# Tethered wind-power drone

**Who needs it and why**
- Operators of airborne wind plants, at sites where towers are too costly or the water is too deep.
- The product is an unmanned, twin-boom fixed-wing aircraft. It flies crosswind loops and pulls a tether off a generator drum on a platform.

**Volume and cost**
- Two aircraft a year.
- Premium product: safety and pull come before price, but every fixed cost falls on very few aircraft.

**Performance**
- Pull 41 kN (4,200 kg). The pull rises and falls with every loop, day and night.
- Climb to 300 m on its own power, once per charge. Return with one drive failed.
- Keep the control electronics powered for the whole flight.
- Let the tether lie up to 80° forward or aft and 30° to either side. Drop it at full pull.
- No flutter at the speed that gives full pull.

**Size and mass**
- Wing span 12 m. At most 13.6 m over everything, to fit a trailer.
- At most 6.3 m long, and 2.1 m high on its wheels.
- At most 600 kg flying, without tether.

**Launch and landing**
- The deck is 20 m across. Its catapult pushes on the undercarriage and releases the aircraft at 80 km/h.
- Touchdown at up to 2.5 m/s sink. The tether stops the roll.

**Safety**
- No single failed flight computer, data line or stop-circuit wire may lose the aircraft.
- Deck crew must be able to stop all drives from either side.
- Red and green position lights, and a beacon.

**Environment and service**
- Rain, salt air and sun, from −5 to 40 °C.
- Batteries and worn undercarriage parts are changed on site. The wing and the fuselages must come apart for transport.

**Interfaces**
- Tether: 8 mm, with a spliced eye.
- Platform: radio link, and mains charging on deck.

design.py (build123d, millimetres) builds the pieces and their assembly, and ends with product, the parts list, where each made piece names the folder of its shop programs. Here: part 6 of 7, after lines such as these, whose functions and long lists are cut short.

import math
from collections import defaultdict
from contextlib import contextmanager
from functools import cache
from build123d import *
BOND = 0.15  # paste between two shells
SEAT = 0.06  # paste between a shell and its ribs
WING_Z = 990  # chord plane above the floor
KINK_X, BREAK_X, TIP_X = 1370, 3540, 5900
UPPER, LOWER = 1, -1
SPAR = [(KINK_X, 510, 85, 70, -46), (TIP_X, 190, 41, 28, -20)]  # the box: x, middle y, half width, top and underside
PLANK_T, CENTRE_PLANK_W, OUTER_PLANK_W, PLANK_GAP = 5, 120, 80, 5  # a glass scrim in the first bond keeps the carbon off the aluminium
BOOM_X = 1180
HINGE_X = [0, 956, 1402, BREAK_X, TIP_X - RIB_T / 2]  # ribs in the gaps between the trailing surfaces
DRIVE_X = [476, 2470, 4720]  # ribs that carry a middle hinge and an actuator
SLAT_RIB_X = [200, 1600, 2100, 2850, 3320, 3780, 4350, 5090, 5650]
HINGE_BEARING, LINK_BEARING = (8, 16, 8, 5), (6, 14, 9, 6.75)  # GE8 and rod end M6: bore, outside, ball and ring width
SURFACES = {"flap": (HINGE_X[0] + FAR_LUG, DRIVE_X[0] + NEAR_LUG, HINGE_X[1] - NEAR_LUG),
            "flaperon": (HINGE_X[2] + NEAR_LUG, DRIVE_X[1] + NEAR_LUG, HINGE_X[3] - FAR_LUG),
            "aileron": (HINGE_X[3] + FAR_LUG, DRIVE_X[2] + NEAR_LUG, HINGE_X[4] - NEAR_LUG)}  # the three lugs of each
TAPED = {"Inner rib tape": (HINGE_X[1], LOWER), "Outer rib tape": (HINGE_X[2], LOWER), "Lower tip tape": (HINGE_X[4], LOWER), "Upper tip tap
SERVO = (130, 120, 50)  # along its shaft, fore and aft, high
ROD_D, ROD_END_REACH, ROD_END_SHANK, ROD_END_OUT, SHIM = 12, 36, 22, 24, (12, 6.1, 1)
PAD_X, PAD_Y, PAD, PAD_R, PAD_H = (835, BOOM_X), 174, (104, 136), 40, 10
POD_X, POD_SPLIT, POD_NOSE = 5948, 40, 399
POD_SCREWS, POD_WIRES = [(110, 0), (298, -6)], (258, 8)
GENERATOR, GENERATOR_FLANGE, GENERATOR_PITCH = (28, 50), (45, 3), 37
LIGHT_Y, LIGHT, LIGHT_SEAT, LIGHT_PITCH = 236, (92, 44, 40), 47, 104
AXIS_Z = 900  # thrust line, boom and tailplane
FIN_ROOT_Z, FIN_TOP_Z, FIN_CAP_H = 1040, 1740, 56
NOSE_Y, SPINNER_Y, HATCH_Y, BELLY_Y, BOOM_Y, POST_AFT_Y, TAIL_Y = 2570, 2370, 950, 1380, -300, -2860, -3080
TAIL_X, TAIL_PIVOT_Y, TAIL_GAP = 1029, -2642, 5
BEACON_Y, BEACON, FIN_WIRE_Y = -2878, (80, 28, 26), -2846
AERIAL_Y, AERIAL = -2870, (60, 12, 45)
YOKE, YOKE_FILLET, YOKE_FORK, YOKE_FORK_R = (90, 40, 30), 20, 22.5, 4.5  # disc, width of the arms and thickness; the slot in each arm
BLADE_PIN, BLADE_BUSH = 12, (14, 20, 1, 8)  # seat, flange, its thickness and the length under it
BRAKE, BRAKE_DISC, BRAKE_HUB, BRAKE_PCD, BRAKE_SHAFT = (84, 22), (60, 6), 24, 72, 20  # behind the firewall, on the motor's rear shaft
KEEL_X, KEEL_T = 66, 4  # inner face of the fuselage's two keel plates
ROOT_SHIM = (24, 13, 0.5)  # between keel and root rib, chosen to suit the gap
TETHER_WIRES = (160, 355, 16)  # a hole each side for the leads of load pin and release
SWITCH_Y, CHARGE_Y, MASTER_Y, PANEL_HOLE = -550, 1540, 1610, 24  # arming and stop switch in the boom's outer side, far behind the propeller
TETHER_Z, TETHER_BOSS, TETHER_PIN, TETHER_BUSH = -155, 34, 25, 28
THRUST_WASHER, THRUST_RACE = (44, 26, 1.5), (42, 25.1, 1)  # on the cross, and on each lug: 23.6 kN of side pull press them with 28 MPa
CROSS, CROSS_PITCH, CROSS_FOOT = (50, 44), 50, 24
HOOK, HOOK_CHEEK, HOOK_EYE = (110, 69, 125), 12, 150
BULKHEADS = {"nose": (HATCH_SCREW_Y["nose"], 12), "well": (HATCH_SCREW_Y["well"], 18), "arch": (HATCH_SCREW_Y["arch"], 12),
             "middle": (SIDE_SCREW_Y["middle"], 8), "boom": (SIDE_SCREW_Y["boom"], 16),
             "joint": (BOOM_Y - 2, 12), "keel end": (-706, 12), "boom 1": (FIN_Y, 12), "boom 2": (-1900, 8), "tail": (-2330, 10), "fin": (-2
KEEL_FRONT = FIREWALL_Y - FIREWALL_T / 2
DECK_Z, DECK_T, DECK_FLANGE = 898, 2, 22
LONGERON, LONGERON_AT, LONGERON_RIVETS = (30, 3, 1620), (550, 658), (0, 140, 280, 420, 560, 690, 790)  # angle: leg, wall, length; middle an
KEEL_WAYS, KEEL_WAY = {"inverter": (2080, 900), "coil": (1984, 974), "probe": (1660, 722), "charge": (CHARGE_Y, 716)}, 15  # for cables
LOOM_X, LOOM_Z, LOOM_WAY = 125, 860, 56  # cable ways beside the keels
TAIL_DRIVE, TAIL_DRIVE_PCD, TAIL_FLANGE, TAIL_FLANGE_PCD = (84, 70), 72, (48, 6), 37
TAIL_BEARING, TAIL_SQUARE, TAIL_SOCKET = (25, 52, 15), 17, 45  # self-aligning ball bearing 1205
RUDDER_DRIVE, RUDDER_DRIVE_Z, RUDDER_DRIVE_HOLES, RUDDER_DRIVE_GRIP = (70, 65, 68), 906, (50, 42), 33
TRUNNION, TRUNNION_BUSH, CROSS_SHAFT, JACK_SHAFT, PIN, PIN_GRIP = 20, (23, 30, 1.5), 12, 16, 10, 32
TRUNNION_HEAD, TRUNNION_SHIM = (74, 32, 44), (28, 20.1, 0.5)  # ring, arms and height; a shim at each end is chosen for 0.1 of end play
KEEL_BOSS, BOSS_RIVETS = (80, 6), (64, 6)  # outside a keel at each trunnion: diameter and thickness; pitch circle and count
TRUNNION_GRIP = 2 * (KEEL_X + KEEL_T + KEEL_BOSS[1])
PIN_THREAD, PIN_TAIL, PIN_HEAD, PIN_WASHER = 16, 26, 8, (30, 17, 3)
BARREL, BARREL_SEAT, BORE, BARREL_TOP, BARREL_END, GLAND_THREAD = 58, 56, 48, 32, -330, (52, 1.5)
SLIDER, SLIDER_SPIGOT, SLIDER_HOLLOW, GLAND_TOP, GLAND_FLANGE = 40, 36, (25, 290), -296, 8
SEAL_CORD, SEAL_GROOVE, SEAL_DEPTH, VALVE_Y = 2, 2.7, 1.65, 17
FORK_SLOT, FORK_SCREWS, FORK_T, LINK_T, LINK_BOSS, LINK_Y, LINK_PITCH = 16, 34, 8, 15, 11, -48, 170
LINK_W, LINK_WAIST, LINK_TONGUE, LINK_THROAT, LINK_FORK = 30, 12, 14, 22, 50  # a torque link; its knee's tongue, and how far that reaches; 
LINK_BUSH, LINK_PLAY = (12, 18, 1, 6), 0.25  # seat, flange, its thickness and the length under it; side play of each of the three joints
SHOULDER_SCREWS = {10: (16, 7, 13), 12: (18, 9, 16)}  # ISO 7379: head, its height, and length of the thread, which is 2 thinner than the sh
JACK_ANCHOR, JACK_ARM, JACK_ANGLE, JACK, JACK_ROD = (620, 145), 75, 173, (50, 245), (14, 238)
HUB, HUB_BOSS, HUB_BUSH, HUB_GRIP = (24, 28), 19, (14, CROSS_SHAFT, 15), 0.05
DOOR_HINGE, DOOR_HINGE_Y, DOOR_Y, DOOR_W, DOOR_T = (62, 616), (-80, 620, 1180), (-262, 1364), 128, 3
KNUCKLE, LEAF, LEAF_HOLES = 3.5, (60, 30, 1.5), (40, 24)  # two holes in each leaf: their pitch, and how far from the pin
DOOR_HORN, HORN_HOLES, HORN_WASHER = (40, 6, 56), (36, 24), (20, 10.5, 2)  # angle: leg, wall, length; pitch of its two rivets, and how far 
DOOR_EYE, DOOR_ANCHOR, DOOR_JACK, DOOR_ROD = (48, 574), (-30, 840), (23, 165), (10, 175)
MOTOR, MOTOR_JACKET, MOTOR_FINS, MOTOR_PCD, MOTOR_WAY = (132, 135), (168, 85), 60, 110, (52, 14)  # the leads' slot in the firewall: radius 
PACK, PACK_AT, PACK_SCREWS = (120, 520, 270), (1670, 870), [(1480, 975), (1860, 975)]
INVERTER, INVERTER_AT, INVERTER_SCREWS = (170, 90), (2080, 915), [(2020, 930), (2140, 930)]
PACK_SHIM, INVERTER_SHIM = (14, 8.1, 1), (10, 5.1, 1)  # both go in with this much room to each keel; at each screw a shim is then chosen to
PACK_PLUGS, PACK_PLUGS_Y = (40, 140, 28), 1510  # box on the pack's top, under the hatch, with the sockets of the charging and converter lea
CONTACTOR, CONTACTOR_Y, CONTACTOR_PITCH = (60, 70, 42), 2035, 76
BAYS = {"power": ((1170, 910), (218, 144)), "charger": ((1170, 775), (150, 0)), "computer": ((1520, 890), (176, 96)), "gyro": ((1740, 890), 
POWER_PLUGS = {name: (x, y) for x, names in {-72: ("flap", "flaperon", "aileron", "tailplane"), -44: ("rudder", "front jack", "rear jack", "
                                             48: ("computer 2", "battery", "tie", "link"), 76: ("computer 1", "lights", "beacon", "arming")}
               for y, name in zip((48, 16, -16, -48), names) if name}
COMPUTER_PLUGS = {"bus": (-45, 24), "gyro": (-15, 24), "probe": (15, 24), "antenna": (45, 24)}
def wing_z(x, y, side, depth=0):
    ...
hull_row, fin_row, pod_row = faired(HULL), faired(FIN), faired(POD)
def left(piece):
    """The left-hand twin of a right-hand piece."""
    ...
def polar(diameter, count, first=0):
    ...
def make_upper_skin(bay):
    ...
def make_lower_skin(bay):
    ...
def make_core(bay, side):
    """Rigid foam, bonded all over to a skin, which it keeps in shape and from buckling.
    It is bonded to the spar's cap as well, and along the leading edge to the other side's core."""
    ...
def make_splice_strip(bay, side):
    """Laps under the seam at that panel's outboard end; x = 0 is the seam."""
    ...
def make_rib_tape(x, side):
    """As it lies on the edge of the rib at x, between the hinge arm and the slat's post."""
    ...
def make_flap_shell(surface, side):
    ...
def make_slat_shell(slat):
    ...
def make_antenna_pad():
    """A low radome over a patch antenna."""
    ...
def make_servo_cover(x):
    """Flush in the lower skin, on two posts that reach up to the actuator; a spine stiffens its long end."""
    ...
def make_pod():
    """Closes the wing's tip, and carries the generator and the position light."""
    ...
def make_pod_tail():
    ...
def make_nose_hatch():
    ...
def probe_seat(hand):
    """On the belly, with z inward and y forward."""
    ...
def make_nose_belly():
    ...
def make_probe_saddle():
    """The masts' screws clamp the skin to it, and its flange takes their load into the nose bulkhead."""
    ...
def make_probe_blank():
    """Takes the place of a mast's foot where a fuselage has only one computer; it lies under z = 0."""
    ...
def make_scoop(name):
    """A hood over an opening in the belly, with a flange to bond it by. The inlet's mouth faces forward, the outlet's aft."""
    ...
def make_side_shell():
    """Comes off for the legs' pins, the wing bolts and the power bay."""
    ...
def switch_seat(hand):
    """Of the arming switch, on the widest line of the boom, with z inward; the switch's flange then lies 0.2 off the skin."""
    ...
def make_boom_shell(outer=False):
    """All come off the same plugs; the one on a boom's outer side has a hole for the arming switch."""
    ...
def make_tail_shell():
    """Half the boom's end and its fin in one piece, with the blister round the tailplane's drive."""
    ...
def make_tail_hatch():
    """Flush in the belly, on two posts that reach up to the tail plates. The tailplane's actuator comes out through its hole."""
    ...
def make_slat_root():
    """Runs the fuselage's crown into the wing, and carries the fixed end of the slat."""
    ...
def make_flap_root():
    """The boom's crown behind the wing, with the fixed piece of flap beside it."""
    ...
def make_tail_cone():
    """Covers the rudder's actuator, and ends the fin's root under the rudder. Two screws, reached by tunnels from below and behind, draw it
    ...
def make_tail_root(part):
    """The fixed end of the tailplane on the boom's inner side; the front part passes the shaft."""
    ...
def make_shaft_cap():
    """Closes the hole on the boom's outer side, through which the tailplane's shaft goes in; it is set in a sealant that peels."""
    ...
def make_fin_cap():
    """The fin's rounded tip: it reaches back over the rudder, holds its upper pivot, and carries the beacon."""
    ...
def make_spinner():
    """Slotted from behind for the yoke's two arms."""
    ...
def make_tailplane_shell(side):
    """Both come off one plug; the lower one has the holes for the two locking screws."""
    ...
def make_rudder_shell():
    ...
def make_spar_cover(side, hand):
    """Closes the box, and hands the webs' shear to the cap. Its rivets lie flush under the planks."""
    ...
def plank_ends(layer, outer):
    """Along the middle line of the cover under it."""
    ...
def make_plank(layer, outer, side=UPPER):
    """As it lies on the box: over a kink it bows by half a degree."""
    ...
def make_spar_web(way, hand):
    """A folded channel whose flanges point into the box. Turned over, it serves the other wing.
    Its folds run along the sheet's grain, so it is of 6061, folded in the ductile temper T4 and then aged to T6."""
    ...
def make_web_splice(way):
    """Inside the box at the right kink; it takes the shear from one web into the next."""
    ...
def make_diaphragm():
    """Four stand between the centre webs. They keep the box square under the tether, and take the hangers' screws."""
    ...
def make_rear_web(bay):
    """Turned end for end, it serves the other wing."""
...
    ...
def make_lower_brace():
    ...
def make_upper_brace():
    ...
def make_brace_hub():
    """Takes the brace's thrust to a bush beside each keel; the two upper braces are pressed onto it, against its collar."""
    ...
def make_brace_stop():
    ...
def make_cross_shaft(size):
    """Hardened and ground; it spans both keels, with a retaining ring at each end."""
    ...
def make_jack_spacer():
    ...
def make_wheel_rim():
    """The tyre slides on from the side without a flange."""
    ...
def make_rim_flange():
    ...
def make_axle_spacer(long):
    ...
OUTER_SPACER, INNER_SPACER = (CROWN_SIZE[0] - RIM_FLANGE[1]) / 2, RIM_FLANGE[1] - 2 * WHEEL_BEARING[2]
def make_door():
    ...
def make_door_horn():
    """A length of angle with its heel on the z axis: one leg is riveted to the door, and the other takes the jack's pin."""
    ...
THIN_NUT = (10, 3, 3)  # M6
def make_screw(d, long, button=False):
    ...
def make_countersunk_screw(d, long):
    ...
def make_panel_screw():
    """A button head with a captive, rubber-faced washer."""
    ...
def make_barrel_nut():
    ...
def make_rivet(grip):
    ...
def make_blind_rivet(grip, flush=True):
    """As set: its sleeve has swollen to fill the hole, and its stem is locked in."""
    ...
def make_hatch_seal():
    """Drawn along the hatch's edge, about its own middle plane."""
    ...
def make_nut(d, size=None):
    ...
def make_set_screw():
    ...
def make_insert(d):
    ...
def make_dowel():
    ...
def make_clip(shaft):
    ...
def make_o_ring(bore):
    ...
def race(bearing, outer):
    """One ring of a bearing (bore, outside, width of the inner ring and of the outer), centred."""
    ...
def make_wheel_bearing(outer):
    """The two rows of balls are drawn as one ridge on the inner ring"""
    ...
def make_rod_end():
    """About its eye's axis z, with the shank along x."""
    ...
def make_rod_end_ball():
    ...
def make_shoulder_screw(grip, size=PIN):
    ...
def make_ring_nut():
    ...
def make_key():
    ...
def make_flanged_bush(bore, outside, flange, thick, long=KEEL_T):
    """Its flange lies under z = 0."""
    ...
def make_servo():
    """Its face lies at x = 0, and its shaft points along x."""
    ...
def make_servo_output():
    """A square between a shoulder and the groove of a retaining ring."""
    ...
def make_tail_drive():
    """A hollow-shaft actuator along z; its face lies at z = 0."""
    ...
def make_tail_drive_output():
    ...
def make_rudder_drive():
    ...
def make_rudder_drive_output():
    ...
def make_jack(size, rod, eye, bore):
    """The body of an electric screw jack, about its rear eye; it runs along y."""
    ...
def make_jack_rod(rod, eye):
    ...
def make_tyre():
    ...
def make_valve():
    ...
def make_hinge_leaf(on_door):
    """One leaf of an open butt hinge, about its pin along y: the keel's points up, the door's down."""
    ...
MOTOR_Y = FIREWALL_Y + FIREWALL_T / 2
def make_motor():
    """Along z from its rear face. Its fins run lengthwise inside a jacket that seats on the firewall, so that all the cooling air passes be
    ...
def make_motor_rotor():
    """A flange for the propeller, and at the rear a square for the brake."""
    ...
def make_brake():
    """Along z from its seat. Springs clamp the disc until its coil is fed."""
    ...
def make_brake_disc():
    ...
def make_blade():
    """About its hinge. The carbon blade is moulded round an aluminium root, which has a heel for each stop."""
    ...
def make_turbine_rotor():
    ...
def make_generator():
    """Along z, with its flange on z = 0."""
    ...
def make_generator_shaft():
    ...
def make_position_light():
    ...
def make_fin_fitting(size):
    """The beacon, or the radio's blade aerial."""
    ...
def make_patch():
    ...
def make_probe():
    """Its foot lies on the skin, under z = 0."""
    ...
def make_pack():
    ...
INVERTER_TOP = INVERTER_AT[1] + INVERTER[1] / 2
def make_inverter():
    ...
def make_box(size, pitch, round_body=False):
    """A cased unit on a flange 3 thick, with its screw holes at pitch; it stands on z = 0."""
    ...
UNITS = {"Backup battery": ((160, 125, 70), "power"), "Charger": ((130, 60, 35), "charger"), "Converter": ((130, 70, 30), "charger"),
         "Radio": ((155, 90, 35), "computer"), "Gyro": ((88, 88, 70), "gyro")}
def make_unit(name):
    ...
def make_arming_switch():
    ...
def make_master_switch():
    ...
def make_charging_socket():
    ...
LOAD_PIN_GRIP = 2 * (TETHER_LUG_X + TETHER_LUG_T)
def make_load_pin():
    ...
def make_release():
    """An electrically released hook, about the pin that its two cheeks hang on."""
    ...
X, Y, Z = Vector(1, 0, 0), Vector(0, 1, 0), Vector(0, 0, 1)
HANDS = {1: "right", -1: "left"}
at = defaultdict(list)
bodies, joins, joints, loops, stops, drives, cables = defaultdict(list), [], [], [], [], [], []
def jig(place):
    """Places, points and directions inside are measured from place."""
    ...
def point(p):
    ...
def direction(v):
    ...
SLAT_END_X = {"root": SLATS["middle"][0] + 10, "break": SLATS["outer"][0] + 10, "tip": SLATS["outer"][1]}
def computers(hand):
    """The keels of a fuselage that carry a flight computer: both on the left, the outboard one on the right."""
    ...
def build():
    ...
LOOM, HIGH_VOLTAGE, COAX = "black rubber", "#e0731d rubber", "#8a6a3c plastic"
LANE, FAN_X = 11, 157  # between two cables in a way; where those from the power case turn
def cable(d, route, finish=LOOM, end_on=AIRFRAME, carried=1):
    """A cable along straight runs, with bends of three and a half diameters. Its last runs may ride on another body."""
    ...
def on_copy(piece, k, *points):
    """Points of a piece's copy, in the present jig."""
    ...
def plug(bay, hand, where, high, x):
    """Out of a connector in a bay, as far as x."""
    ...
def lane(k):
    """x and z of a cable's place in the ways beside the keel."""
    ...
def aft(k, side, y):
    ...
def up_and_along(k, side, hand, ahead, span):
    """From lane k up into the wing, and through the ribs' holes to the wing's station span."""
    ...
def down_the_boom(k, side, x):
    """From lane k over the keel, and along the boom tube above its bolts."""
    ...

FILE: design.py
def wire_fuselage(hand):
    k = list(HANDS).index(hand)
    side, out = HANDS[hand], lambda name, x=FAN_X: plug("power", hand, POWER_PLUGS[name], socket_top("power"), x)
    wing = lambda x, y, z: (x - hand * BOOM_X, y, WING_Z + z)

    # 200 V: pack, contactor, inverter and the motor's three phases, with the pack's monitor, the rotor's encoder and the brake's coil
    pack, inverter = PACK_AT[0] + PACK[1] / 2, [INVERTER_AT[0] + way * INVERTER[0] / 2 for way in (-1, 1)]
    contactor, level = [CONTACTOR_Y + way * CONTACTOR[1] / 2 for way in (-1, 1)], INVERTER_TOP + 24
    cable(10, [(0, pack, level), (0, contactor[0], level)], HIGH_VOLTAGE)
    cable(8, [(0, contactor[1], level + 8), (0, contactor[1] + 50, level + 8), (0, contactor[1] + 50, INVERTER_TOP)], HIGH_VOLTAGE)
    cable(10, [(0, pack, INVERTER_AT[1]), (0, inverter[0], INVERTER_AT[1])], HIGH_VOLTAGE)
    # The charging lead loops up outside the keel to a plug on the pack's top. Unplugged, it frees the pack, or slides through its grommet while the belly is offered up
    inlet, plugs_z, ahead = KEEL_WAYS["charge"], PACK_AT[1] + (PACK[2] + PACK_PLUGS[2]) / 2, PACK_PLUGS_Y + PACK_PLUGS[1]
    cable(8, [(0, CHARGE_Y, hull_row(CHARGE_Y)[1] + 40), (0, *inlet), (-hand * 105, *inlet), (-hand * 100, ahead, 770), (-hand * 100, ahead, plugs_z), (0, ahead, plugs_z),
              (0, PACK_PLUGS_Y + PACK_PLUGS[1] / 2, plugs_z)], HIGH_VOLTAGE)
    cable(5, [(-30, pack, INVERTER_AT[1]), (-30, inverter[0], INVERTER_AT[1])])
    for angle, d, finish in [*((angle, 10, HIGH_VOLTAGE) for angle in (70, 84, 98)), (112, 5, LOOM)]:
        x, z = polar(2 * MOTOR_WAY[0], 1, angle)[0]
        cable(d, [(x, inverter[1], AXIS_Z + z), (x, MOTOR_Y, AXIS_Z + z)], finish)
    cable(4, [(BRAKE_DISC[0] / 2, y, AXIS_Z) for y in (inverter[1], KEEL_FRONT - BRAKE[1])])

    # Forward of the power board
    forward = lambda x, z: [(hand * x, BELLY_Y - 50, z + 14), (hand * x, BELLY_Y + 50, z + 14), (hand * (x - 18), 1620, z), (hand * (x - 18), 1820, z), (hand * (x - 22), 1930, z + 35)]
    signal, coil = KEEL_WAYS["inverter"], KEEL_WAYS["coil"]
    cable(5, [*out("inverter"), *forward(134, 822), (hand * 112, signal[0], 857), (hand * 112, *signal), (hand * KEEL_X, *signal)])
    cable(4, [*out("inverter", 138), *forward(122, 826), (hand * 100, coil[0], 861), (hand * 100, *coil), (hand * 20, *coil), (hand * 20, contactor[0], coil[1])])
    to_switch = lambda way, y: [(way * 120, 1200, 695), (way * 52, 1200, 695), (way * 52, 1340, 672), (way * 25, BELLY_Y + 20, 700), (way * 25, y - 40, 700), (0, y, 700), (0, y, hull_row(y)[1] + 40)]
    beside = [(hand * (LOOM_X - 18), at_y, LOOM_Z) for at_y in (BULKHEADS["boom"][0] + 50, BULKHEADS["joint"][0] - 40)]
    lead, mouth = (switch_seat(hand).offset(deep).origin for deep in (57, 40))
    cable(4, [*out("arming"), *aft(7, hand, -60), *beside, lead + Y * 80, lead, mouth])
    lid = lambda name, way, x: plug("computer", way, COMPUTER_PLUGS[name], socket_top("computer"), x)
    through_well = lambda way, x, z: [(way * x, BELLY_Y - 40, z), (way * x, BELLY_Y + 30, z)]
    to_lane = lambda way, n: [(way * lane(n)[0], y, LOOM_Z - 40 + n) for y in (BELLY_Y + 30, BAYS["power"][0][0] - 100)]
    cable(5, [*out("computer 1"), *through_well(hand, 136, 895), *lid("bus", hand, 136)[::-1]])
    radio = lambda u, x: plug("computer", -hand, (u, 0), UNITS["Radio"][0][2], x)
    cable(5, [*out("computer 2"), (hand * 140, 1290, 985), (hand * 112, 1290, 1018), (-hand * 112, 1290, 1018), (-hand * 125, 1290, 895), *through_well(-hand, 125, 895)[1:], *(lid("bus", -hand, 125) if hand < 0 else radio(40, 125))[::-1]])
    for way in computers(hand):
        gyro = (way * 118, BAYS["gyro"][0][0] - UNITS["Gyro"][0][0] / 2, BAYS["gyro"][0][1])
        cable(4, [*lid("gyro", way, 150), (way * 150, gyro[1] - 90, gyro[2] + 24), (gyro[0], gyro[1] - 40, gyro[2]), gyro])
        lead, mouth = (probe_seat(way).offset(high).origin for high in (30, 8))
        cable(4, [*lid("probe", way, 128), (way * 128, *KEEL_WAYS["probe"]), (lead.X, *KEEL_WAYS["probe"]), lead, mouth])

    # 28 V: the battery, its two chargers and its master switch
    (y, z), (long, high, _), top = BAYS["power"][0], UNITS["Backup battery"][0], UNITS["Charger"][0][2]
    over = lambda at_y: [(hand * FAN_X, at_y, 975), (hand * 95, at_y, 1022), (-hand * 105, at_y, 1022)]
    feed, (converter, size), way = out("battery"), (BAYS["charger"][0], UNITS["Converter"][0]), (PACK_PLUGS_Y - 50, plugs_z)
    cable(8, [*feed, *over(feed[0].Y), (-hand * 105, feed[0].Y, z + high / 2)])
    cable(6, [*plug("charger", hand, (30, 0), top, 160), (hand * 160, 1035, 800), *over(1035), (-hand * 105, 1035, z), (-hand * 105, y - long / 2, z)])
    cable(5, [(-hand * PACK_PLUGS[0] / 2, *way), (-hand * 108, *way), (-hand * 108, BELLY_Y + 30, 975), *through_well(-hand, 108, 845)[::-1],
              (-hand * 88, 1290, converter[1]), (-hand * 88, converter[0] + size[0] / 2, converter[1])], HIGH_VOLTAGE)
    cable(8, [(-hand * 88, y, converter[1] + size[1] / 2), (-hand * 88, y, z - high / 2)])
    cable(4, [(-hand * 120, 1200, z - high / 2), *to_switch(-hand, MASTER_Y)])

    # Into the wing
    for way, (n, surface) in zip((0, 4, 8), enumerate(SURFACES)):
        mouth, lead = on_copy("Surface actuator", 2 * n + k, (-SERVO[0] - 14, 30, 0), (-SERVO[0] - 70, 30, 0))
        route = up_and_along(way, hand, hand, False, hand * (DRIVE_X[n] - 200))
        cable(6, [*out(surface), *route, (lead.X - hand * 30 * (n > 0), *route[-1][1:]), *([lead] if not n else [lead - X * hand * 10]), mouth])
    for name, way, copy, ahead in (("rear jack", 1, 2 * k + 1, False), ("front jack", 12, 2 * k, True)):
        route = up_and_along(way, hand, hand, ahead, hand * BOOM_X)
        cable(5, [*out(name), *route, (0, *route[-1][1:]), *on_copy("Leg jack", copy, (0, 45, JACK[0] / 2 + 50), (0, 45, JACK[0] / 2 + 6))], end_on=f"{side} {name}")
    route = up_and_along(13, hand, hand, True, hand * BOOM_X)
    cable(4, [*out("door"), *route, (-42, *route[-1][1:]), (-42, 625, 900), (-54, 600, 800), *on_copy("Door jack", k, (0, 45, DOOR_JACK[0] / 2 + 26), (0, 45, DOOR_JACK[0] / 2 + 6))],
          end_on=f"{side} door jack")
    tip = lambda dz: [wing(hand * (TIP_X - 60), POD_WIRES[0], POD_WIRES[1] + dz), wing(hand * (POD_X - 22), POD_WIRES[0], POD_WIRES[1] + dz)]
    cable(3, [*out("lights"), *up_and_along(14, hand, hand, True, hand * (TIP_X - 100)), *tip(-4), wing(hand * (POD_X + 10), LIGHT_Y, 0), wing(hand * (POD_X + LIGHT_SEAT), LIGHT_Y, 0)])
    cable(5, [*plug("charger", hand, (-30, 0), top, lane(15)[0] + 12), *up_and_along(15, hand, hand, True, hand * (TIP_X - 100)), tip(4)[0], wing(hand * POD_X, POD_WIRES[0], POD_WIRES[1] + 4),
              wing(hand * POD_X, POD_NOSE - GENERATOR[1] - 30, 0), wing(hand * POD_X, POD_NOSE - GENERATOR[1], 0)])

    # Each computer has a satellite antenna of its own; the fourth serves the radio's tracking receiver
    for way, pad in zip((-hand, hand), PAD_X):
        route, start = up_and_along(3, way, hand, False, hand * pad), radio(0, 135) if way == -1 == -hand else lid("antenna", way, 120)
        cable(3, [*start, *to_lane(way, 3), *route, wing(hand * pad, route[-1][1], route[-1][2] - WING_Z),
                  wing(hand * pad, PAD_Y, 10), wing(hand * pad, PAD_Y, wing_z(0, PAD_Y, UPPER))], COAX)

    # Down the boom
    mouth = TAIL_PIVOT_Y + TAIL_DRIVE[0] / 2 + 12
    cable(6, [*out("tailplane"), *down_the_boom(9, hand, 0), (0, mouth + 25, AXIS_Z), (0, mouth, AXIS_Z)])
    over_drive = lambda x: [(x, TAIL_PIVOT_Y + 45, AXIS_Z + 56), (x, TAIL_PIVOT_Y - 50, AXIS_Z + 56)]
    cable(5, [*out("rudder"), *down_the_boom(10, hand, hand * 14), *over_drive(hand * 14), (0, POST_AFT_Y + 70, RUDDER_DRIVE_Z), (0, POST_AFT_Y + 14, RUDDER_DRIVE_Z)])
    fin = [*over_drive(-hand * 14), (0, FIN_WIRE_Y, FIN_ROOT_Z), (0, FIN_WIRE_Y, FIN_TOP_Z + BOND + FIN_CAP_H)]
    if hand < 0:
        cable(4, [*out("beacon"), *down_the_boom(11, hand, -hand * 14), *fin])
    else:
        cable(4, [*radio(-40, 150), *to_lane(-hand, 11), *down_the_boom(11, -hand, -hand * 14), *fin], COAX)

    # The tether's load pin is read on the left, and its release is fired from the right
    y, (hole_x, hole_y, _) = SPAR[0][1], TETHER_WIRES
    route = up_and_along(5, hand, hand, False, hand * hole_x)
    drop = [*out("tether"), *route, wing(hand * hole_x, hole_y, route[-1][2] - WING_Z), wing(hand * hole_x, hole_y, TETHER_Z)]
    if hand < 0:
        cable(4, [*drop, wing(-hole_x, y, TETHER_Z), wing(-LOAD_PIN_GRIP / 2 - 22, y, TETHER_Z)])
    else:
        eye = TETHER_Z - CROSS_PITCH - 80
        cable(4, [*drop, wing(230, y, TETHER_Z), wing(230, y, eye - 30), wing(100, y, eye), wing(HOOK[0] / 2, y, eye)], end_on="tether hook", carried=3)
    return [[Vector(p) + X * hand * BOOM_X for p in (*out(name), *up_and_along(way, hand, hand, ahead, hand * 100))] for name, way, ahead in (("tie", 17, True), ("link", 2, False))]


def lay_cables():
    halves = []
    for hand in HANDS:
        with jig(Pos(hand * BOOM_X, 0, 0)):
            halves.append(wire_fuselage(hand))
    for d, right, other in zip((8, 6), *halves):
        cable(d, right + other[::-1])
    # Of the tether's 750 m only the end is drawn, without its spliced eye
    eye = Vector(0, SPAR[0][1], WING_Z + TETHER_Z - CROSS_PITCH - HOOK_EYE - 18)
    cables.append({"d": 8, "finish": "#d8d2b8 plastic", "through": [["tether hook", point(p), direction(-Z)] for p in (eye, (eye.X, eye.Y, 10))]})


# ======================================================================================================================
# Materials, bought units and the product
# ======================================================================================================================

ALLOY, ALUMINIUM, STEEL, STAINLESS, BRONZE = "aluminium 7075-T6", "aluminium 6061-T6", "alloy steel 42CrMo4", "stainless steel 303", "phosphor bronze"
PIN_STEEL, MILD_STEEL, FOLDING_ALLOY = "stainless steel 420", "mild steel S235", "aluminium 5052-H32"
SHELL, NYLON, LAMINATE, FOAM = "ASA", "PA12", "phenolic laminate", "foam"
WHITE, PRIMED, PLATED, BARE, CREAM = "#d9dadd paint", "#c4c7c9 paint", "zinc steel", "#6b4a2b plastic", "#d8d2b8 plastic"
UNPAINTED = "white plastic"
CARBON_DENSITY = 1.55  # g/cm3
ANODISED, HARD, BLACK = "anodised aluminium", "dark grey anodised aluminium", "black anodised aluminium"
SURFACE_ACTUATOR = "duplex servo actuator 28 V 6 A, two brushless motors, 480:1 gearbox, 60 N m, triple position sensor, IP67"
TAIL_ACTUATOR = "hollow-shaft servo actuator 28 V 6 A, strain wave 160:1, 50 N m, absolute encoder, IP67"
RUDDER_ACTUATOR = "servo actuator 28 V 3 A, 250:1 gearbox, 12 N m, absolute encoder, IP67"
LEG_JACK = "electric linear actuator 28 V 6 A, brushless motor and ball screw, 6000 N, spring-applied brake that holds 12 kN, stroke 150, two adjustable limit switches, two CAN ports"
SMALL_JACK = "electric linear actuator 28 V 1 A, DC motor and lead screw, 300 N, stroke 70, self-locking, two adjustable limit switches, two CAN ports"
PROPELLER_MOTOR = "permanent-magnet motor 200 V 17 kW 4500 rpm, thrust bearings, rear shaft end and rotor encoder"
MOTOR_BRAKE = "spring-applied holding brake 5 N m, released by 28 V 12 W"
TIP_GENERATOR = "permanent-magnet generator 36 V 250 W"
PITCH = {3: 0.5, 4: 0.7, 5: 0.8, 6: 1, 8: 1.25, 10: 1.5, 12: 1.75}


def made(name, material, finish, **more):
    return {name: {"folder": name.lower().replace(" ", "_"), "material": material, "finish": finish, **more}}


def bought(what, grams, finish, material, threads=()):
    return {"bought": what, "grams": grams, "finish": finish, "material": material, **({"threads": threads} if threads else {})}


def thread(male, d, pitch, start, end):
    return {"male": male, "d": d, "pitch": pitch, "from": list(start), "to": list(end)}


def tapped(d, mouths, depth):
    return [thread(False, d, PITCH[d], p, Vector(p) + depth) for p in mouths]


def pin_thread(grip):
    return [thread(True, PIN_THREAD, 2, (0, 0, grip + 0.3 + PIN_TAIL), (0, 0, grip + 0.3))]


def shoulder_thread(grip, size=PIN):
    return [thread(True, size - 2, PITCH[size - 2], (0, 0, -grip), (0, 0, -grip - SHOULDER_SCREWS[size][2]))]


def blind_rivet(d, head, grip, grams):
    return bought(f"structural blind rivet {d} mm, {head}, grip {grip}, stainless A286, hole-filling, locked stem", grams, "stainless steel", "steel") | {"set": True}


def plank(layer, outer):
    (start, end), wide = plank_ends(layer, outer), OUTER_PLANK_W if outer else CENTRE_PLANK_W
    return bought(f"pultruded carbon spar-cap plank {wide} x {PLANK_T} with peel ply, 150 GPa, length {end - start}",
                  round(CARBON_DENSITY * wide * PLANK_T * (end - start) / 1000), "black plastic", "carbon fibre")


def copies(name, piece):
    return [where * piece for where in at[name]]


if __name__ == "__main__":
    build()
    assembly = Compound(children=[
        # ---- Wing
        *copies("Centre upper spar cover", make_spar_cover(UPPER, 0)),  # Centre upper spar cover
        *copies("Right upper spar cover", make_spar_cover(UPPER, 1)),  # Right upper spar cover
        *copies("Left upper spar cover", make_spar_cover(UPPER, -1)),  # Left upper spar cover
        *copies("Centre lower spar cover", make_spar_cover(LOWER, 0)),  # Centre lower spar cover
        *copies("Right lower spar cover", make_spar_cover(LOWER, 1)),  # Right lower spar cover
        *copies("Left lower spar cover", make_spar_cover(LOWER, -1)),  # Left lower spar cover
        *copies("Front spar web", make_spar_web(1, 1)),  # Front spar web
        *copies("Rear spar web", make_spar_web(-1, 1)),  # Rear spar web
        *copies("Centre spar web", make_spar_web(1, 0)),  # Centre spar web
        *copies("Spar diaphragm", make_diaphragm()),  # Spar diaphragm
        *copies("Right front splice", make_web_splice(1)),  # Right front splice
        *copies("Left front splice", left(make_web_splice(1))),  # Left front splice
        *copies("Right rear splice", make_web_splice(-1)),  # Right rear splice
        *copies("Left rear splice", left(make_web_splice(-1))),  # Left rear splice
        *copies("Centre rear web", make_rear_web("centre")),  # Centre rear web
        *copies("Middle rear web", make_rear_web("middle")),  # Middle rear web
        *copies("Outer rear web", make_rear_web("outer")),  # Outer rear web
        *copies("Rear web strap", make_web_strap()),  # Rear web strap
        *copies("Root rib", make_root_rib()),  # Root rib
        *copies("Slat rib 1", make_slat_rib(SLAT_RIB_X[0])),  # Slat rib 1
        *copies("Slat rib 2", make_slat_rib(SLAT_RIB_X[1])),  # Slat rib 2
        *copies("Slat rib 3", make_slat_rib(SLAT_RIB_X[2])),  # Slat rib 3
        *copies("Slat rib 4", make_slat_rib(SLAT_RIB_X[3])),  # Slat rib 4
        *copies("Slat rib 5", make_slat_rib(SLAT_RIB_X[4])),  # Slat rib 5
        *copies("Slat rib 6", make_slat_rib(SLAT_RIB_X[5])),  # Slat rib 6
        *copies("Slat rib 7", make_slat_rib(SLAT_RIB_X[6])),  # Slat rib 7
        *copies("Slat rib 8", make_slat_rib(SLAT_RIB_X[7])),  # Slat rib 8
        *copies("Slat rib 9", make_slat_rib(SLAT_RIB_X[8])),  # Slat rib 9
        *copies("Hinge rib 1", make_hinge_rib(HINGE_X[0])),  # Hinge rib 1
        *copies("Hinge rib 2", make_hinge_rib(HINGE_X[1])),  # Hinge rib 2
        *copies("Hinge rib 3", make_hinge_rib(HINGE_X[2])),  # Hinge rib 3
        *copies("Hinge rib 4", make_hinge_rib(HINGE_X[3])),  # Hinge rib 4
        *copies("Hinge rib 5", make_hinge_rib(HINGE_X[4])),  # Hinge rib 5
        *copies("Drive rib 1", make_drive_rib(DRIVE_X[0])),  # Drive rib 1
        *copies("Drive rib 2", make_drive_rib(DRIVE_X[1])),  # Drive rib 2
        *copies("Drive rib 3", make_drive_rib(DRIVE_X[2])),  # Drive rib 3
        *copies("Centre upper skin", make_upper_skin("centre")),  # Centre upper skin
        *copies("Right middle upper skin", make_upper_skin("middle")),  # Right middle upper skin
        *copies("Left middle upper skin", left(make_upper_skin("middle"))),  # Left middle upper skin
        *copies("Right outer upper skin", make_upper_skin("outer")),  # Right outer upper skin
        *copies("Left outer upper skin", left(make_upper_skin("outer"))),  # Left outer upper skin
        *copies("Centre lower skin", make_lower_skin("centre")),  # Centre lower skin
        *copies("Right middle lower skin", make_lower_skin("middle")),  # Right middle lower skin
        *copies("Left middle lower skin", left(make_lower_skin("middle"))),  # Left middle lower skin
        *copies("Right outer lower skin", make_lower_skin("outer")),  # Right outer lower skin
        *copies("Left outer lower skin", left(make_lower_skin("outer"))),  # Left outer lower skin
        *copies("Root splice strip", make_splice_strip("centre", UPPER)),  # Root splice strip
        *copies("Right upper splice strip", make_splice_strip("middle", UPPER)),  # Right upper splice strip
        *copies("Left upper splice strip", left(make_splice_strip("middle", UPPER))),  # Left upper splice strip
        *copies("Right lower splice strip", make_splice_strip("middle", LOWER)),  # Right lower splice strip
        *copies("Left lower splice strip", left(make_splice_strip("middle", LOWER))),  # Left lower splice strip
        *copies("Right inner upper core", make_core("inner", UPPER)),  # Right inner upper core
        *copies("Left inner upper core", left(make_core("inner", UPPER))),  # Left inner upper core
        *copies("Right middle upper core", make_core("middle", UPPER)),  # Right middle upper core
        *copies("Left middle upper core", left(make_core("middle", UPPER))),  # Left middle upper core
        *copies("Right outer upper core", make_core("outer", UPPER)),  # Right outer upper core
        *copies("Left outer upper core", left(make_core("outer", UPPER))),  # Left outer upper core
        *copies("Centre lower core", make_core("centre", LOWER)),  # Centre lower core
        *copies("Right middle lower core", make_core("middle", LOWER)),  # Right middle lower core
        *copies("Left middle lower core", left(make_core("middle", LOWER))),  # Left middle lower core
        *copies("Right outer lower core", make_core("outer", LOWER)),  # Right outer lower core
        *copies("Left outer lower core", left(make_core("outer", LOWER))),  # Left outer lower core
        *copies("Right flap cover", make_servo_cover(DRIVE_X[0])),  # Right flap cover
        *copies("Left flap cover", left(make_servo_cover(DRIVE_X[0]))),  # Left flap cover
        *copies("Right flaperon cover", make_servo_cover(DRIVE_X[1])),  # Right flaperon cover
        *copies("Left flaperon cover", left(make_servo_cover(DRIVE_X[1]))),  # Left flaperon cover
        *copies("Right aileron cover", make_servo_cover(DRIVE_X[2])),  # Right aileron cover
        *copies("Left aileron cover", left(make_servo_cover(DRIVE_X[2]))),  # Left aileron cover
        *copies("Antenna pad", make_antenna_pad()),  # Antenna pad
        *copies("Right pod", make_pod()),  # Right pod
        *copies("Left pod", left(make_pod())),  # Left pod
        *copies("Right pod tail", make_pod_tail()),  # Right pod tail
        *copies("Left pod tail", left(make_pod_tail())),  # Left pod tail
        *copies("Turbine nut", make_turbine_nut()),  # Turbine nut
        *copies("Tether hanger", make_hanger()),  # Tether hanger
        *copies("Tether bracket", make_tether_bracket()),  # Tether bracket
        *copies("Load pin keeper", make_keeper()),  # Load pin keeper
        *copies("Gimbal cross", make_gimbal_cross()),  # Gimbal cross
        *copies("Gimbal pin", make_shoulder_pin(TETHER_PIN, HOOK[1])),  # Gimbal pin
        # ---- Slats
        *copies("Centre slat", make_slat_shell("centre")),  # Centre slat
        *copies("Right middle slat", make_slat_shell("middle")),  # Right middle slat
        *copies("Left middle slat", left(make_slat_shell("middle"))),  # Left middle slat
        *copies("Right outer slat", make_slat_shell("outer")),  # Right outer slat
        *copies("Left outer slat", left(make_slat_shell("outer"))),  # Left outer slat
        *copies("Centre slat back", make_slat_back("centre")),  # Centre slat back
        *copies("Middle slat back", make_slat_back("middle")),  # Middle slat back
        *copies("Outer slat back", make_slat_back("outer")),  # Outer slat back
        *copies("Slat end root", make_slat_end(SLAT_END_X["root"])),  # Slat end root
        *copies("Slat end break", make_slat_end(SLAT_END_X["break"])),  # Slat end break
        *copies("Slat end tip", make_slat_end(SLAT_END_X["tip"])),  # Slat end tip
        *copies("Slat bracket 1", make_slat_bracket(SLAT_RIB_X[0])),  # Slat bracket 1
        *copies("Slat bracket 2", make_slat_bracket(HINGE_X[1])),  # Slat bracket 2
        *copies("Slat bracket 3", make_slat_bracket(SLAT_RIB_X[1])),  # Slat bracket 3
        *copies("Slat bracket 4", make_slat_bracket(SLAT_RIB_X[2])),  # Slat bracket 4
        *copies("Slat bracket 5", make_slat_bracket(SLAT_RIB_X[3])),  # Slat bracket 5
        *copies("Slat bracket 6", make_slat_bracket(SLAT_RIB_X[4])),  # Slat bracket 6
        *copies("Slat bracket 7", make_slat_bracket(SLAT_RIB_X[5])),  # Slat bracket 7
        *copies("Slat bracket 8", make_slat_bracket(SLAT_RIB_X[6])),  # Slat bracket 8
        *copies("Slat bracket 9", make_slat_bracket(SLAT_RIB_X[7])),  # Slat bracket 9
        *copies("Slat bracket 10", make_slat_bracket(SLAT_RIB_X[8])),  # Slat bracket 10
        # ---- Trailing surfaces
        *copies("Flap upper shell", make_flap_shell("flap", UPPER)),  # Flap upper shell
        *copies("Right flaperon upper shell", make_flap_shell("flaperon", UPPER)),  # Right flaperon upper shell
        *copies("Left flaperon upper shell", left(make_flap_shell("flaperon", UPPER))),  # Left flaperon upper shell
        *copies("Right aileron upper shell", make_flap_shell("aileron", UPPER)),  # Right aileron upper shell
        *copies("Left aileron upper shell", left(make_flap_shell("aileron", UPPER))),  # Left aileron upper shell
        *copies("Flap lower shell", make_flap_shell("flap", LOWER)),  # Flap lower shell
        *copies("Right flaperon lower shell", make_flap_shell("flaperon", LOWER)),  # Right flaperon lower shell
        *copies("Left flaperon lower shell", left(make_flap_shell("flaperon", LOWER))),  # Left flaperon lower shell
        *copies("Right aileron lower shell", make_flap_shell("aileron", LOWER)),  # Right aileron lower shell
        *copies("Left aileron lower shell", left(make_flap_shell("aileron", LOWER))),  # Left aileron lower shell
        *copies("Flap end rib", make_flap_rib("flap", 0)),  # Flap end rib
        *copies("Flap horn rib", make_flap_rib("flap", 1)),  # Flap horn rib
        *copies("Flaperon inner rib", make_flap_rib("flaperon", 0)),  # Flaperon inner rib
        *copies("Flaperon horn rib", make_flap_rib("flaperon", 1)),  # Flaperon horn rib
        *copies("Flaperon outer rib", make_flap_rib("flaperon", 2)),  # Flaperon outer rib
        *copies("Aileron inner rib", make_flap_rib("aileron", 0)),  # Aileron inner rib
        *copies("Aileron horn rib", make_flap_rib("aileron", 1)),  # Aileron horn rib
        *copies("Aileron outer rib", make_flap_rib("aileron", 2)),  # Aileron outer rib
        *copies("Flap web", make_flap_web("flap")),  # Flap web
        *copies("Flaperon web", make_flap_web("flaperon")),  # Flaperon web
        *copies("Aileron web", make_flap_web("aileron")),  # Aileron web
        *copies("Crank", make_crank()),  # Crank
        *copies("Pushrod", make_pushrod()),  # Pushrod
        *copies("Hinge spacer", make_hinge_spacer()),  # Hinge spacer
        # ---- Fuselages
        *copies("Keel", make_keel()),  # Keel
        *copies("Keel boss", make_keel_boss()),  # Keel boss
        *copies("Deck", make_deck()),  # Deck
        *copies("Longeron", make_longeron()),  # Longeron
        *copies("Firewall cleat", make_cleat()),  # Firewall cleat
        *copies("Firewall", make_firewall()),  # Firewall
        *copies("Nose bulkhead", make_bulkhead("nose")),  # Nose bulkhead
        *copies("Well bulkhead", make_bulkhead("well")),  # Well bulkhead
        *copies("Arch bulkhead", make_bulkhead("arch")),  # Arch bulkhead
        *copies("Middle bulkhead", make_middle_bulkhead()),  # Middle bulkhead
        *copies("Right former", make_former(1)),  # Right former
        *copies("Left former", make_former(-1)),  # Left former
        *copies("Boom bulkhead", make_bulkhead("boom")),  # Boom bulkhead
        *copies("Joint bulkhead", make_bulkhead("joint")),  # Joint bulkhead
        *copies("Keel end bulkhead", make_bulkhead("keel end")),  # Keel end bulkhead
        *copies("Boom 1 bulkhead", make_bulkhead("boom 1")),  # Boom 1 bulkhead
        *copies("Boom 2 bulkhead", make_bulkhead("boom 2")),  # Boom 2 bulkhead
        *copies("Tail bulkhead", make_bulkhead("tail")),  # Tail bulkhead
        *copies("Fin bulkhead", make_bulkhead("fin")),  # Fin bulkhead
        *copies("Boom tube", make_boom_tube()),  # Boom tube
        *copies("Boom pin", make_shoulder_pin(TRUNNION, 2 * (KEEL_X + KEEL_T))),  # Boom pin
        *copies("Tail sleeve", make_tail_sleeve()),  # Tail sleeve
        *copies("Nose hatch", make_nose_hatch()),  # Nose hatch
        *copies("Nose belly", make_nose_belly()),  # Nose belly
        *copies("Air inlet", make_scoop("inlet")),  # Air inlet
        *copies("Air outlet", make_scoop("outlet")),  # Air outlet
        *copies("Probe saddle", make_probe_saddle()),  # Probe saddle
        *copies("Probe blank", make_probe_blank()),  # Probe blank
        *copies("Right side shell", make_side_shell()),  # Right side shell
        *copies("Left side shell", left(make_side_shell())),  # Left side shell
        *copies("Right boom shell", make_boom_shell()),  # Right boom shell
        *copies("Left boom shell", left(make_boom_shell())),  # Left boom shell
        *copies("Right outer boom shell", make_boom_shell(outer=True)),  # Right outer boom shell
        *copies("Left outer boom shell", left(make_boom_shell(outer=True))),  # Left outer boom shell
        *copies("Right tail shell", make_tail_shell()),  # Right tail shell
        *copies("Left tail shell", left(make_tail_shell())),  # Left tail shell
        *copies("Right slat root", make_slat_root()),  # Right slat root
        *copies("Left slat root", left(make_slat_root())),  # Left slat root
        *copies("Right flap root", make_flap_root()),  # Right flap root
        *copies("Left flap root", left(make_flap_root())),  # Left flap root
        *copies("Backplate", make_backplate()),  # Backplate
        *copies("Propeller yoke", make_yoke()),  # Propeller yoke
        *copies("Spinner", make_spinner()),  # Spinner
        *copies("Computer case", make_case("computer")),  # Computer case
        *copies("Computer lid", make_lid("computer")),  # Computer lid
        *copies("Computer gasket", make_gasket("computer")),  # Computer gasket
        *copies("Power case", make_case("power")),  # Power case
        *copies("Power lid", make_lid("power")),  # Power lid
        *copies("Power gasket", make_gasket("power")),  # Power gasket
        *copies("Power board", make_power_board()),  # Power board
        *copies("Computer board", make_computer_board()),  # Computer board
        # ---- Tail
        *copies("Tail plate", make_tail_plate()),  # Tail plate
        *copies("Bearing cap", make_bearing_cap()),  # Bearing cap
        *copies("Fin post", make_fin_post()),  # Fin post
        *copies("Tail cone", make_tail_cone()),  # Tail cone
        *copies("Tail hatch", make_tail_hatch()),  # Tail hatch
        *copies("Fin cap", make_fin_cap()),  # Fin cap
        *copies("Left tail root", make_tail_root("front")),  # Left tail root
        *copies("Right tail root", left(make_tail_root("front"))),  # Right tail root
        *copies("Left tail root end", make_tail_root("rear")),  # Left tail root end
        *copies("Right tail root end", left(make_tail_root("rear"))),  # Right tail root end
        *copies("Right shaft cap", make_shaft_cap()),  # Right shaft cap
        *copies("Left shaft cap", left(make_shaft_cap())),  # Left shaft cap
        *copies("Tailplane upper shell", make_tailplane_shell(UPPER)),  # Tailplane upper shell
        *copies("Tailplane lower shell", make_tailplane_shell(LOWER)),  # Tailplane lower shell
        *copies("Tailplane spar", make_tail_spar()),  # Tailplane spar
        *copies("Tailplane rib", make_tailplane_rib()),  # Tailplane rib
        *copies("Tailplane end", make_tailplane_end()),  # Tailplane end
        *copies("Tailplane former", make_tailplane_former()),  # Tailplane former
        *copies("Balance bar", make_balance_bar()),  # Balance bar
        *copies("Tailplane socket", make_tail_socket()),  # Tailplane socket
        *copies("Tailplane shaft", make_tail_shaft()),  # Tailplane shaft
        *copies("Rudder shell", make_rudder_shell()),  # Rudder shell
        *copies("Rudder spar", make_rudder_spar()),  # Rudder spar
        *copies("Rudder rib", make_rudder_rib()),  # Rudder rib
        *copies("Rudder socket", make_rudder_socket()),  # Rudder socket
        *copies("Rudder pivot", make_rudder_pivot()),  # Rudder pivot
        # ---- Legs and doors
        *copies("Barrel", make_barrel()),  # Barrel
        *copies("Gland", make_gland()),  # Gland
        *copies("Barrel plug", make_barrel_plug()),  # Barrel plug
        *copies("Slider", make_slider()),  # Slider
        *copies("Collar", make_collar()),  # Collar
        *copies("Crown", make_crown()),  # Crown
        *copies("Fork plate", make_fork_plate()),  # Fork plate
        *copies("Torque link", make_torque_link(fork=False)),  # Torque link
        *copies("Forked torque link", make_torque_link(fork=True)),  # Forked torque link
        *copies("Lower brace", make_lower_brace()),  # Lower brace
        *copies("Upper brace", make_upper_brace()),  # Upper brace
        *copies("Brace hub", make_brace_hub()),  # Brace hub
        *copies("Brace stop", make_brace_stop()),  # Brace stop
        *copies("Trunnion head", make_trunnion_head()),  # Trunnion head

        *copies("Jack spacer", make_jack_spacer()),  # Jack spacer
        *copies("Wheel rim", make_wheel_rim()),  # Wheel rim
        *copies("Rim flange", make_rim_flange()),  # Rim flange
        *copies("Door", make_door()),  # Door
        *copies("Door horn", make_door_horn()),  # Door horn
        *copies("Inner axle spacer", make_axle_spacer(INNER_SPACER)),  # Inner axle spacer
        *copies("Outer axle spacer", make_axle_spacer(OUTER_SPACER)),  # Outer axle spacer
        *copies("Trunnion", make_shoulder_pin(TRUNNION, TRUNNION_GRIP)),  # Trunnion
        *copies("Cross shaft", make_cross_shaft(CROSS_SHAFT)),  # Cross shaft
        *copies("Jack shaft", make_cross_shaft(JACK_SHAFT)),  # Jack shaft
        *copies("Link pin", make_link_pin()),  # Link pin
        # ---- Bought units
        *copies("Surface actuator", make_servo()),  # Surface actuator
        *copies("Surface actuator output", make_servo_output()),  # Surface actuator output
        *copies("Tailplane actuator", make_tail_drive()),  # Tailplane actuator
        *copies("Tailplane actuator output", make_tail_drive_output()),  # Tailplane actuator output
        *copies("Rudder actuator", make_rudder_drive()),  # Rudder actuator
        *copies("Rudder actuator output", make_rudder_drive_output()),  # Rudder actuator output
        *copies("Leg jack", make_jack(JACK, JACK_ROD, LINK_T, JACK_SHAFT)),  # Leg jack
        *copies("Leg jack rod", make_jack_rod(JACK_ROD, LINK_T)),  # Leg jack rod
        *copies("Door jack", make_jack(DOOR_JACK, DOOR_ROD, DOOR_JACK[0], PIN)),  # Door jack
        *copies("Door jack rod", make_jack_rod(DOOR_ROD, DOOR_JACK[0])),  # Door jack rod
        *copies("Motor", make_motor()),  # Motor
        *copies("Motor rotor", make_motor_rotor()),  # Motor rotor
        *copies("Motor brake", make_brake()),  # Motor brake
        *copies("Motor brake disc", make_brake_disc()),  # Motor brake disc
        *copies("Propeller blade", make_blade()),  # Propeller blade
        *copies("Generator", make_generator()),  # Generator
        *copies("Generator shaft", make_generator_shaft()),  # Generator shaft
        *copies("Turbine rotor", make_turbine_rotor()),  # Turbine rotor
        *copies("Battery pack", make_pack()),  # Battery pack
        *copies("Inverter", make_inverter()),  # Inverter
        *copies("Contactor", make_box(CONTACTOR, (CONTACTOR_PITCH, 0))),  # Contactor
        *copies("Backup battery", make_unit("Backup battery")),  # Backup battery
        *copies("Charger", make_unit("Charger")),  # Charger
        *copies("Converter", make_unit("Converter")),  # Converter
        *copies("Radio", make_unit("Radio")),  # Radio
        *copies("Gyro", make_unit("Gyro")),  # Gyro
        *copies("Arming switch", make_arming_switch()),  # Arming switch
        *copies("Master switch", make_master_switch()),  # Master switch
        *copies("Charging socket", make_charging_socket()),  # Charging socket
        *copies("Air data probe", make_probe()),  # Air data probe
        *copies("Patch antenna", make_patch()),  # Patch antenna
        *copies("Red light", make_position_light()),  # Red light
        *copies("Green light", make_position_light()),  # Green light
        *copies("Beacon", make_fin_fitting(BEACON)),  # Beacon
        *copies("Radio aerial", make_fin_fitting(AERIAL)),  # Radio aerial
        *copies("Load pin", make_load_pin()),  # Load pin
        *copies("Tether release", make_release()),  # Tether release
        # ---- Standard parts
        *copies("Tyre", make_tyre()),  # Tyre
        *copies("Filling valve", make_valve()),  # Filling valve
        *copies("Door hinge", make_hinge_leaf(False)),  # Door hinge
        *copies("Door hinge leaf", make_hinge_leaf(True)),  # Door hinge leaf
        *copies("Hinge bearing", race(HINGE_BEARING, outer=True)),  # Hinge bearing
        *copies("Hinge bearing ball", race(HINGE_BEARING, outer=False)),  # Hinge bearing ball
        *copies("Tail bearing", race(TAIL_BEARING, outer=True)),  # Tail bearing
        *copies("Tail bearing inner ring", race(TAIL_BEARING, outer=False)),  # Tail bearing inner ring
        *copies("Wheel bearing", make_wheel_bearing(outer=True)),  # Wheel bearing
        *copies("Wheel bearing inner ring", make_wheel_bearing(outer=False)),  # Wheel bearing inner ring
        *copies("Rod end", make_rod_end()),  # Rod end
        *copies("Rod end ball", make_rod_end_ball()),  # Rod end ball
        *copies("Trunnion bush", make_flanged_bush(TRUNNION, *TRUNNION_BUSH, KEEL_T + KEEL_BOSS[1])),  # Trunnion bush
        *copies("Gimbal bush", sleeve(TETHER_BUSH, TETHER_PIN, 20)),  # Gimbal bush
        *copies("Hub bush", sleeve(*HUB_BUSH)),  # Hub bush
        *copies("Shim", sleeve(*SHIM)),  # Shim
        *copies("Root shim", sleeve(*ROOT_SHIM)),  # Root shim
        *copies("Pack shim", sleeve(*PACK_SHIM)),  # Pack shim
        *copies("Inverter shim", sleeve(*INVERTER_SHIM)),  # Inverter shim
        *copies("Trunnion shim", sleeve(*TRUNNION_SHIM)),  # Trunnion shim
        *copies("Thrust washer", sleeve(*THRUST_WASHER)),  # Thrust washer
        *copies("Thrust race", sleeve(*THRUST_RACE)),  # Thrust race
        *copies("Link bush", make_flanged_bush(PIN, *LINK_BUSH)),  # Link bush
        *copies("Blade bush", make_flanged_bush(BLADE_PIN, *BLADE_BUSH)),  # Blade bush
        *copies("Collar key", make_key()),  # Collar key
        *copies("Ring nut", make_ring_nut()),  # Ring nut
        *copies("Shoulder screw 10x30", make_shoulder_screw(LINK_W)),  # Shoulder screw 10x30
        *copies("Shoulder screw 10x50", make_shoulder_screw(LINK_FORK)),  # Shoulder screw 10x50
        *copies("Shoulder screw 12x40", make_shoulder_screw(YOKE[1], BLADE_PIN)),  # Shoulder screw 12x40
        *copies("Upper centre plank 1", make_plank(0, False, UPPER)),  # Upper centre plank 1
        *copies("Lower centre plank 1", make_plank(0, False, LOWER)),  # Lower centre plank 1
        *copies("Centre plank 2", make_plank(1, False)),  # Centre plank 2
        *copies("Centre plank 3", make_plank(2, False)),  # Centre plank 3
        *copies("Upper centre plank 4", make_plank(3, False, UPPER)),  # Upper centre plank 4
        *copies("Lower centre plank 4", make_plank(3, False, LOWER)),  # Lower centre plank 4
        *copies("Outer plank 1", make_plank(0, True)),  # Outer plank 1
        *copies("Upper outer plank 2", make_plank(1, True, UPPER)),  # Upper outer plank 2
        *copies("Lower outer plank 2", make_plank(1, True, LOWER)),  # Lower outer plank 2
        *copies("Outer plank 3", make_plank(2, True)),  # Outer plank 3
        *copies("Flap tape", make_spar_tape("flap")),  # Flap tape
        *copies("Flaperon tape", make_spar_tape("flaperon")),  # Flaperon tape
        *copies("Aileron tape", make_spar_tape("aileron")),  # Aileron tape
        *copies("Inner rib tape", make_rib_tape(*TAPED["Inner rib tape"])),  # Inner rib tape
        *copies("Outer rib tape", make_rib_tape(*TAPED["Outer rib tape"])),  # Outer rib tape
        *copies("Lower tip tape", make_rib_tape(*TAPED["Lower tip tape"])),  # Lower tip tape
        *copies("Upper tip tape", make_rib_tape(*TAPED["Upper tip tape"])),  # Upper tip tape
        *copies("Grommet", make_flanged_bush(12, KEEL_WAY - 2 * SEAT, 20, 1.5)),  # Grommet
        *copies("Hatch seal", make_hatch_seal()),  # Hatch seal
        *copies("Panel screw", make_panel_screw()),  # Panel screw
        *copies("Barrel nut", make_barrel_nut()),  # Barrel nut
        *copies("Rivet grip 6", make_rivet(KEEL_T + DECK_T)),  # Rivet grip 6
        *copies("Rivet grip 7", make_rivet(KEEL_T + LONGERON[1])),  # Rivet grip 7
        *copies("Rivet grip 10", make_rivet(KEEL_T + KEEL_BOSS[1])),  # Rivet grip 10
        *copies("Hinge rivet", make_rivet(DOOR_T + LEAF[2])),  # Hinge rivet
        *copies("Horn rivet", make_rivet(DOOR_T + DOOR_HORN[1])),  # Horn rivet
        *copies("Flush rivet grip 4", make_blind_rivet(4)),  # Flush rivet grip 4
        *copies("Flush rivet grip 5", make_blind_rivet(5)),  # Flush rivet grip 5
        *copies("Blind rivet grip 5", make_blind_rivet(5, flush=False)),  # Blind rivet grip 5
        *copies("Blind rivet grip 6", make_blind_rivet(6, flush=False)),  # Blind rivet grip 6
        *copies("Barrel seal", make_o_ring(BORE - 2 * SEAL_CORD)),  # Barrel seal
        *copies("Rod seal", make_o_ring(SLIDER)),  # Rod seal
        *copies("Dowel", make_dowel()),  # Dowel
        *copies("Clip 10", make_clip(PIN)),  # Clip 10
        *copies("Clip 12", make_clip(CROSS_SHAFT)),  # Clip 12
        *copies("Clip 16", make_clip(JACK_SHAFT)),  # Clip 16
        *copies("Washer M10", sleeve(*HORN_WASHER)),  # Washer M10
        *copies("Washer M16", sleeve(*PIN_WASHER)),  # Washer M16
        *copies("Insert M3", make_insert(3)),  # Insert M3
        *copies("Insert M4", make_insert(4)),  # Insert M4
        *copies("Set screw", make_set_screw()),  # Set screw
        *copies("Thin nut M6", make_nut(6, THIN_NUT)),  # Thin nut M6
        *copies("Nut M6", make_nut(6)),  # Nut M6
        *copies("Nut M5", make_nut(5)),  # Nut M5
        *copies("Nut M4", make_nut(4)),  # Nut M4
        *copies("Nut M8", make_nut(8)),  # Nut M8
        *copies("Nut M10", make_nut(10)),  # Nut M10
        *copies("Nut M12", make_nut(12)),  # Nut M12
        *copies("Nut M16", make_nut(16)),  # Nut M16
        *copies("Button screw M3x12", make_screw(3, 12, button=True)),  # Button screw M3x12
        *copies("Button screw M4x10", make_screw(4, 10, button=True)),  # Button screw M4x10
        *copies("Button screw M4x12", make_screw(4, 12, button=True)),  # Button screw M4x12
        *copies("Button screw M4x16", make_screw(4, 16, button=True)),  # Button screw M4x16
        *copies("Button screw M4x25", make_screw(4, 25, button=True)),  # Button screw M4x25
        *copies("Button screw M4x30", make_screw(4, 30, button=True)),  # Button screw M4x30
        *copies("Countersunk screw M6x30", make_countersunk_screw(6, 30)),  # Countersunk screw M6x30
        *copies("Countersunk screw M4x16", make_countersunk_screw(4, 16)),  # Countersunk screw M4x16
        *copies("Screw M3x6", make_screw(3, 6)),  # Screw M3x6
        *copies("Screw M4x8", make_screw(4, 8)),  # Screw M4x8
        *copies("Screw M4x10", make_screw(4, 10)),  # Screw M4x10
        *copies("Screw M4x16", make_screw(4, 16)),  # Screw M4x16
        *copies("Screw M4x30", make_screw(4, 30)),  # Screw M4x30
        *copies("Screw M4x40", make_screw(4, 40)),  # Screw M4x40
        *copies("Screw M4x45", make_screw(4, 45)),  # Screw M4x45
        *copies("Screw M5x10", make_screw(5, 10)),  # Screw M5x10
        *copies("Screw M5x12", make_screw(5, 12)),  # Screw M5x12
        *copies("Screw M5x16", make_screw(5, 16)),  # Screw M5x16
        *copies("Screw M5x25", make_screw(5, 25)),  # Screw M5x25
        *copies("Screw M6x16", make_screw(6, 16)),  # Screw M6x16
        *copies("Screw M6x20", make_screw(6, 20)),  # Screw M6x20
        *copies("Screw M6x25", make_screw(6, 25)),  # Screw M6x25
        *copies("Screw M6x30", make_screw(6, 30)),  # Screw M6x30
        *copies("Screw M8x20", make_screw(8, 20)),  # Screw M8x20
        *copies("Screw M8x25", make_screw(8, 25)),  # Screw M8x25
        *copies("Screw M8x30", make_screw(8, 30)),  # Screw M8x30
        *copies("Screw M8x50", make_screw(8, 50)),  # Screw M8x50
        *copies("Screw M8x60", make_screw(8, 60)),  # Screw M8x60
        *copies("Screw M8x130", make_screw(8, 130)),  # Screw M8x130
        *copies("Screw M12x30", make_screw(12, 30)),  # Screw M12x30
        *copies("Screw M12x90", make_screw(12, 90)),  # Screw M12x90
    ])

    def each(value, *names):
        return {f"{side} {name}": value for side in HANDS.values() for name in names}

    def roll(angle):
        return {f"{side} aileron": hand * angle for hand, side in HANDS.items()}

    product = {
        "name": "Ampyx Power AP-3 tethered energy aircraft",
        "yearly": 2,
        "pieces": {
            **made("Centre upper spar cover", ALLOY, PRIMED),
            **made("Right upper spar cover", ALLOY, PRIMED),
            **made("Left upper spar cover", ALLOY, PRIMED),
            **made("Centre lower spar cover", ALLOY, PRIMED),
            **made("Right lower spar cover", ALLOY, PRIMED),
            **made("Left lower spar cover", ALLOY, PRIMED),
            **made("Front spar web", ALUMINIUM, PRIMED),
            **made("Rear spar web", ALUMINIUM, PRIMED),
            **made("Centre spar web", ALUMINIUM, PRIMED),
            **made("Spar diaphragm", ALLOY, ANODISED),
            **made("Right front splice", ALLOY, ANODISED),
            **made("Left front splice", ALLOY, ANODISED),
            **made("Right rear splice", ALLOY, ANODISED),
            **made("Left rear splice", ALLOY, ANODISED),
            **made("Centre rear web", SHELL, UNPAINTED),
            **made("Middle rear web", SHELL, UNPAINTED),
            **made("Outer rear web", SHELL, UNPAINTED),
            **made("Rear web strap", SHELL, UNPAINTED),
            **made("Root rib", ALLOY, ANODISED),
            **made("Slat rib 1", ALLOY, ANODISED),
            **made("Slat rib 2", ALLOY, ANODISED),
            **made("Slat rib 3", ALLOY, ANODISED),
            **made("Slat rib 4", ALLOY, ANODISED),
            **made("Slat rib 5", ALLOY, ANODISED),
            **made("Slat rib 6", ALLOY, ANODISED),
            **made("Slat rib 7", ALLOY, ANODISED),
            **made("Slat rib 8", ALLOY, ANODISED),
            **made("Slat rib 9", ALLOY, ANODISED),
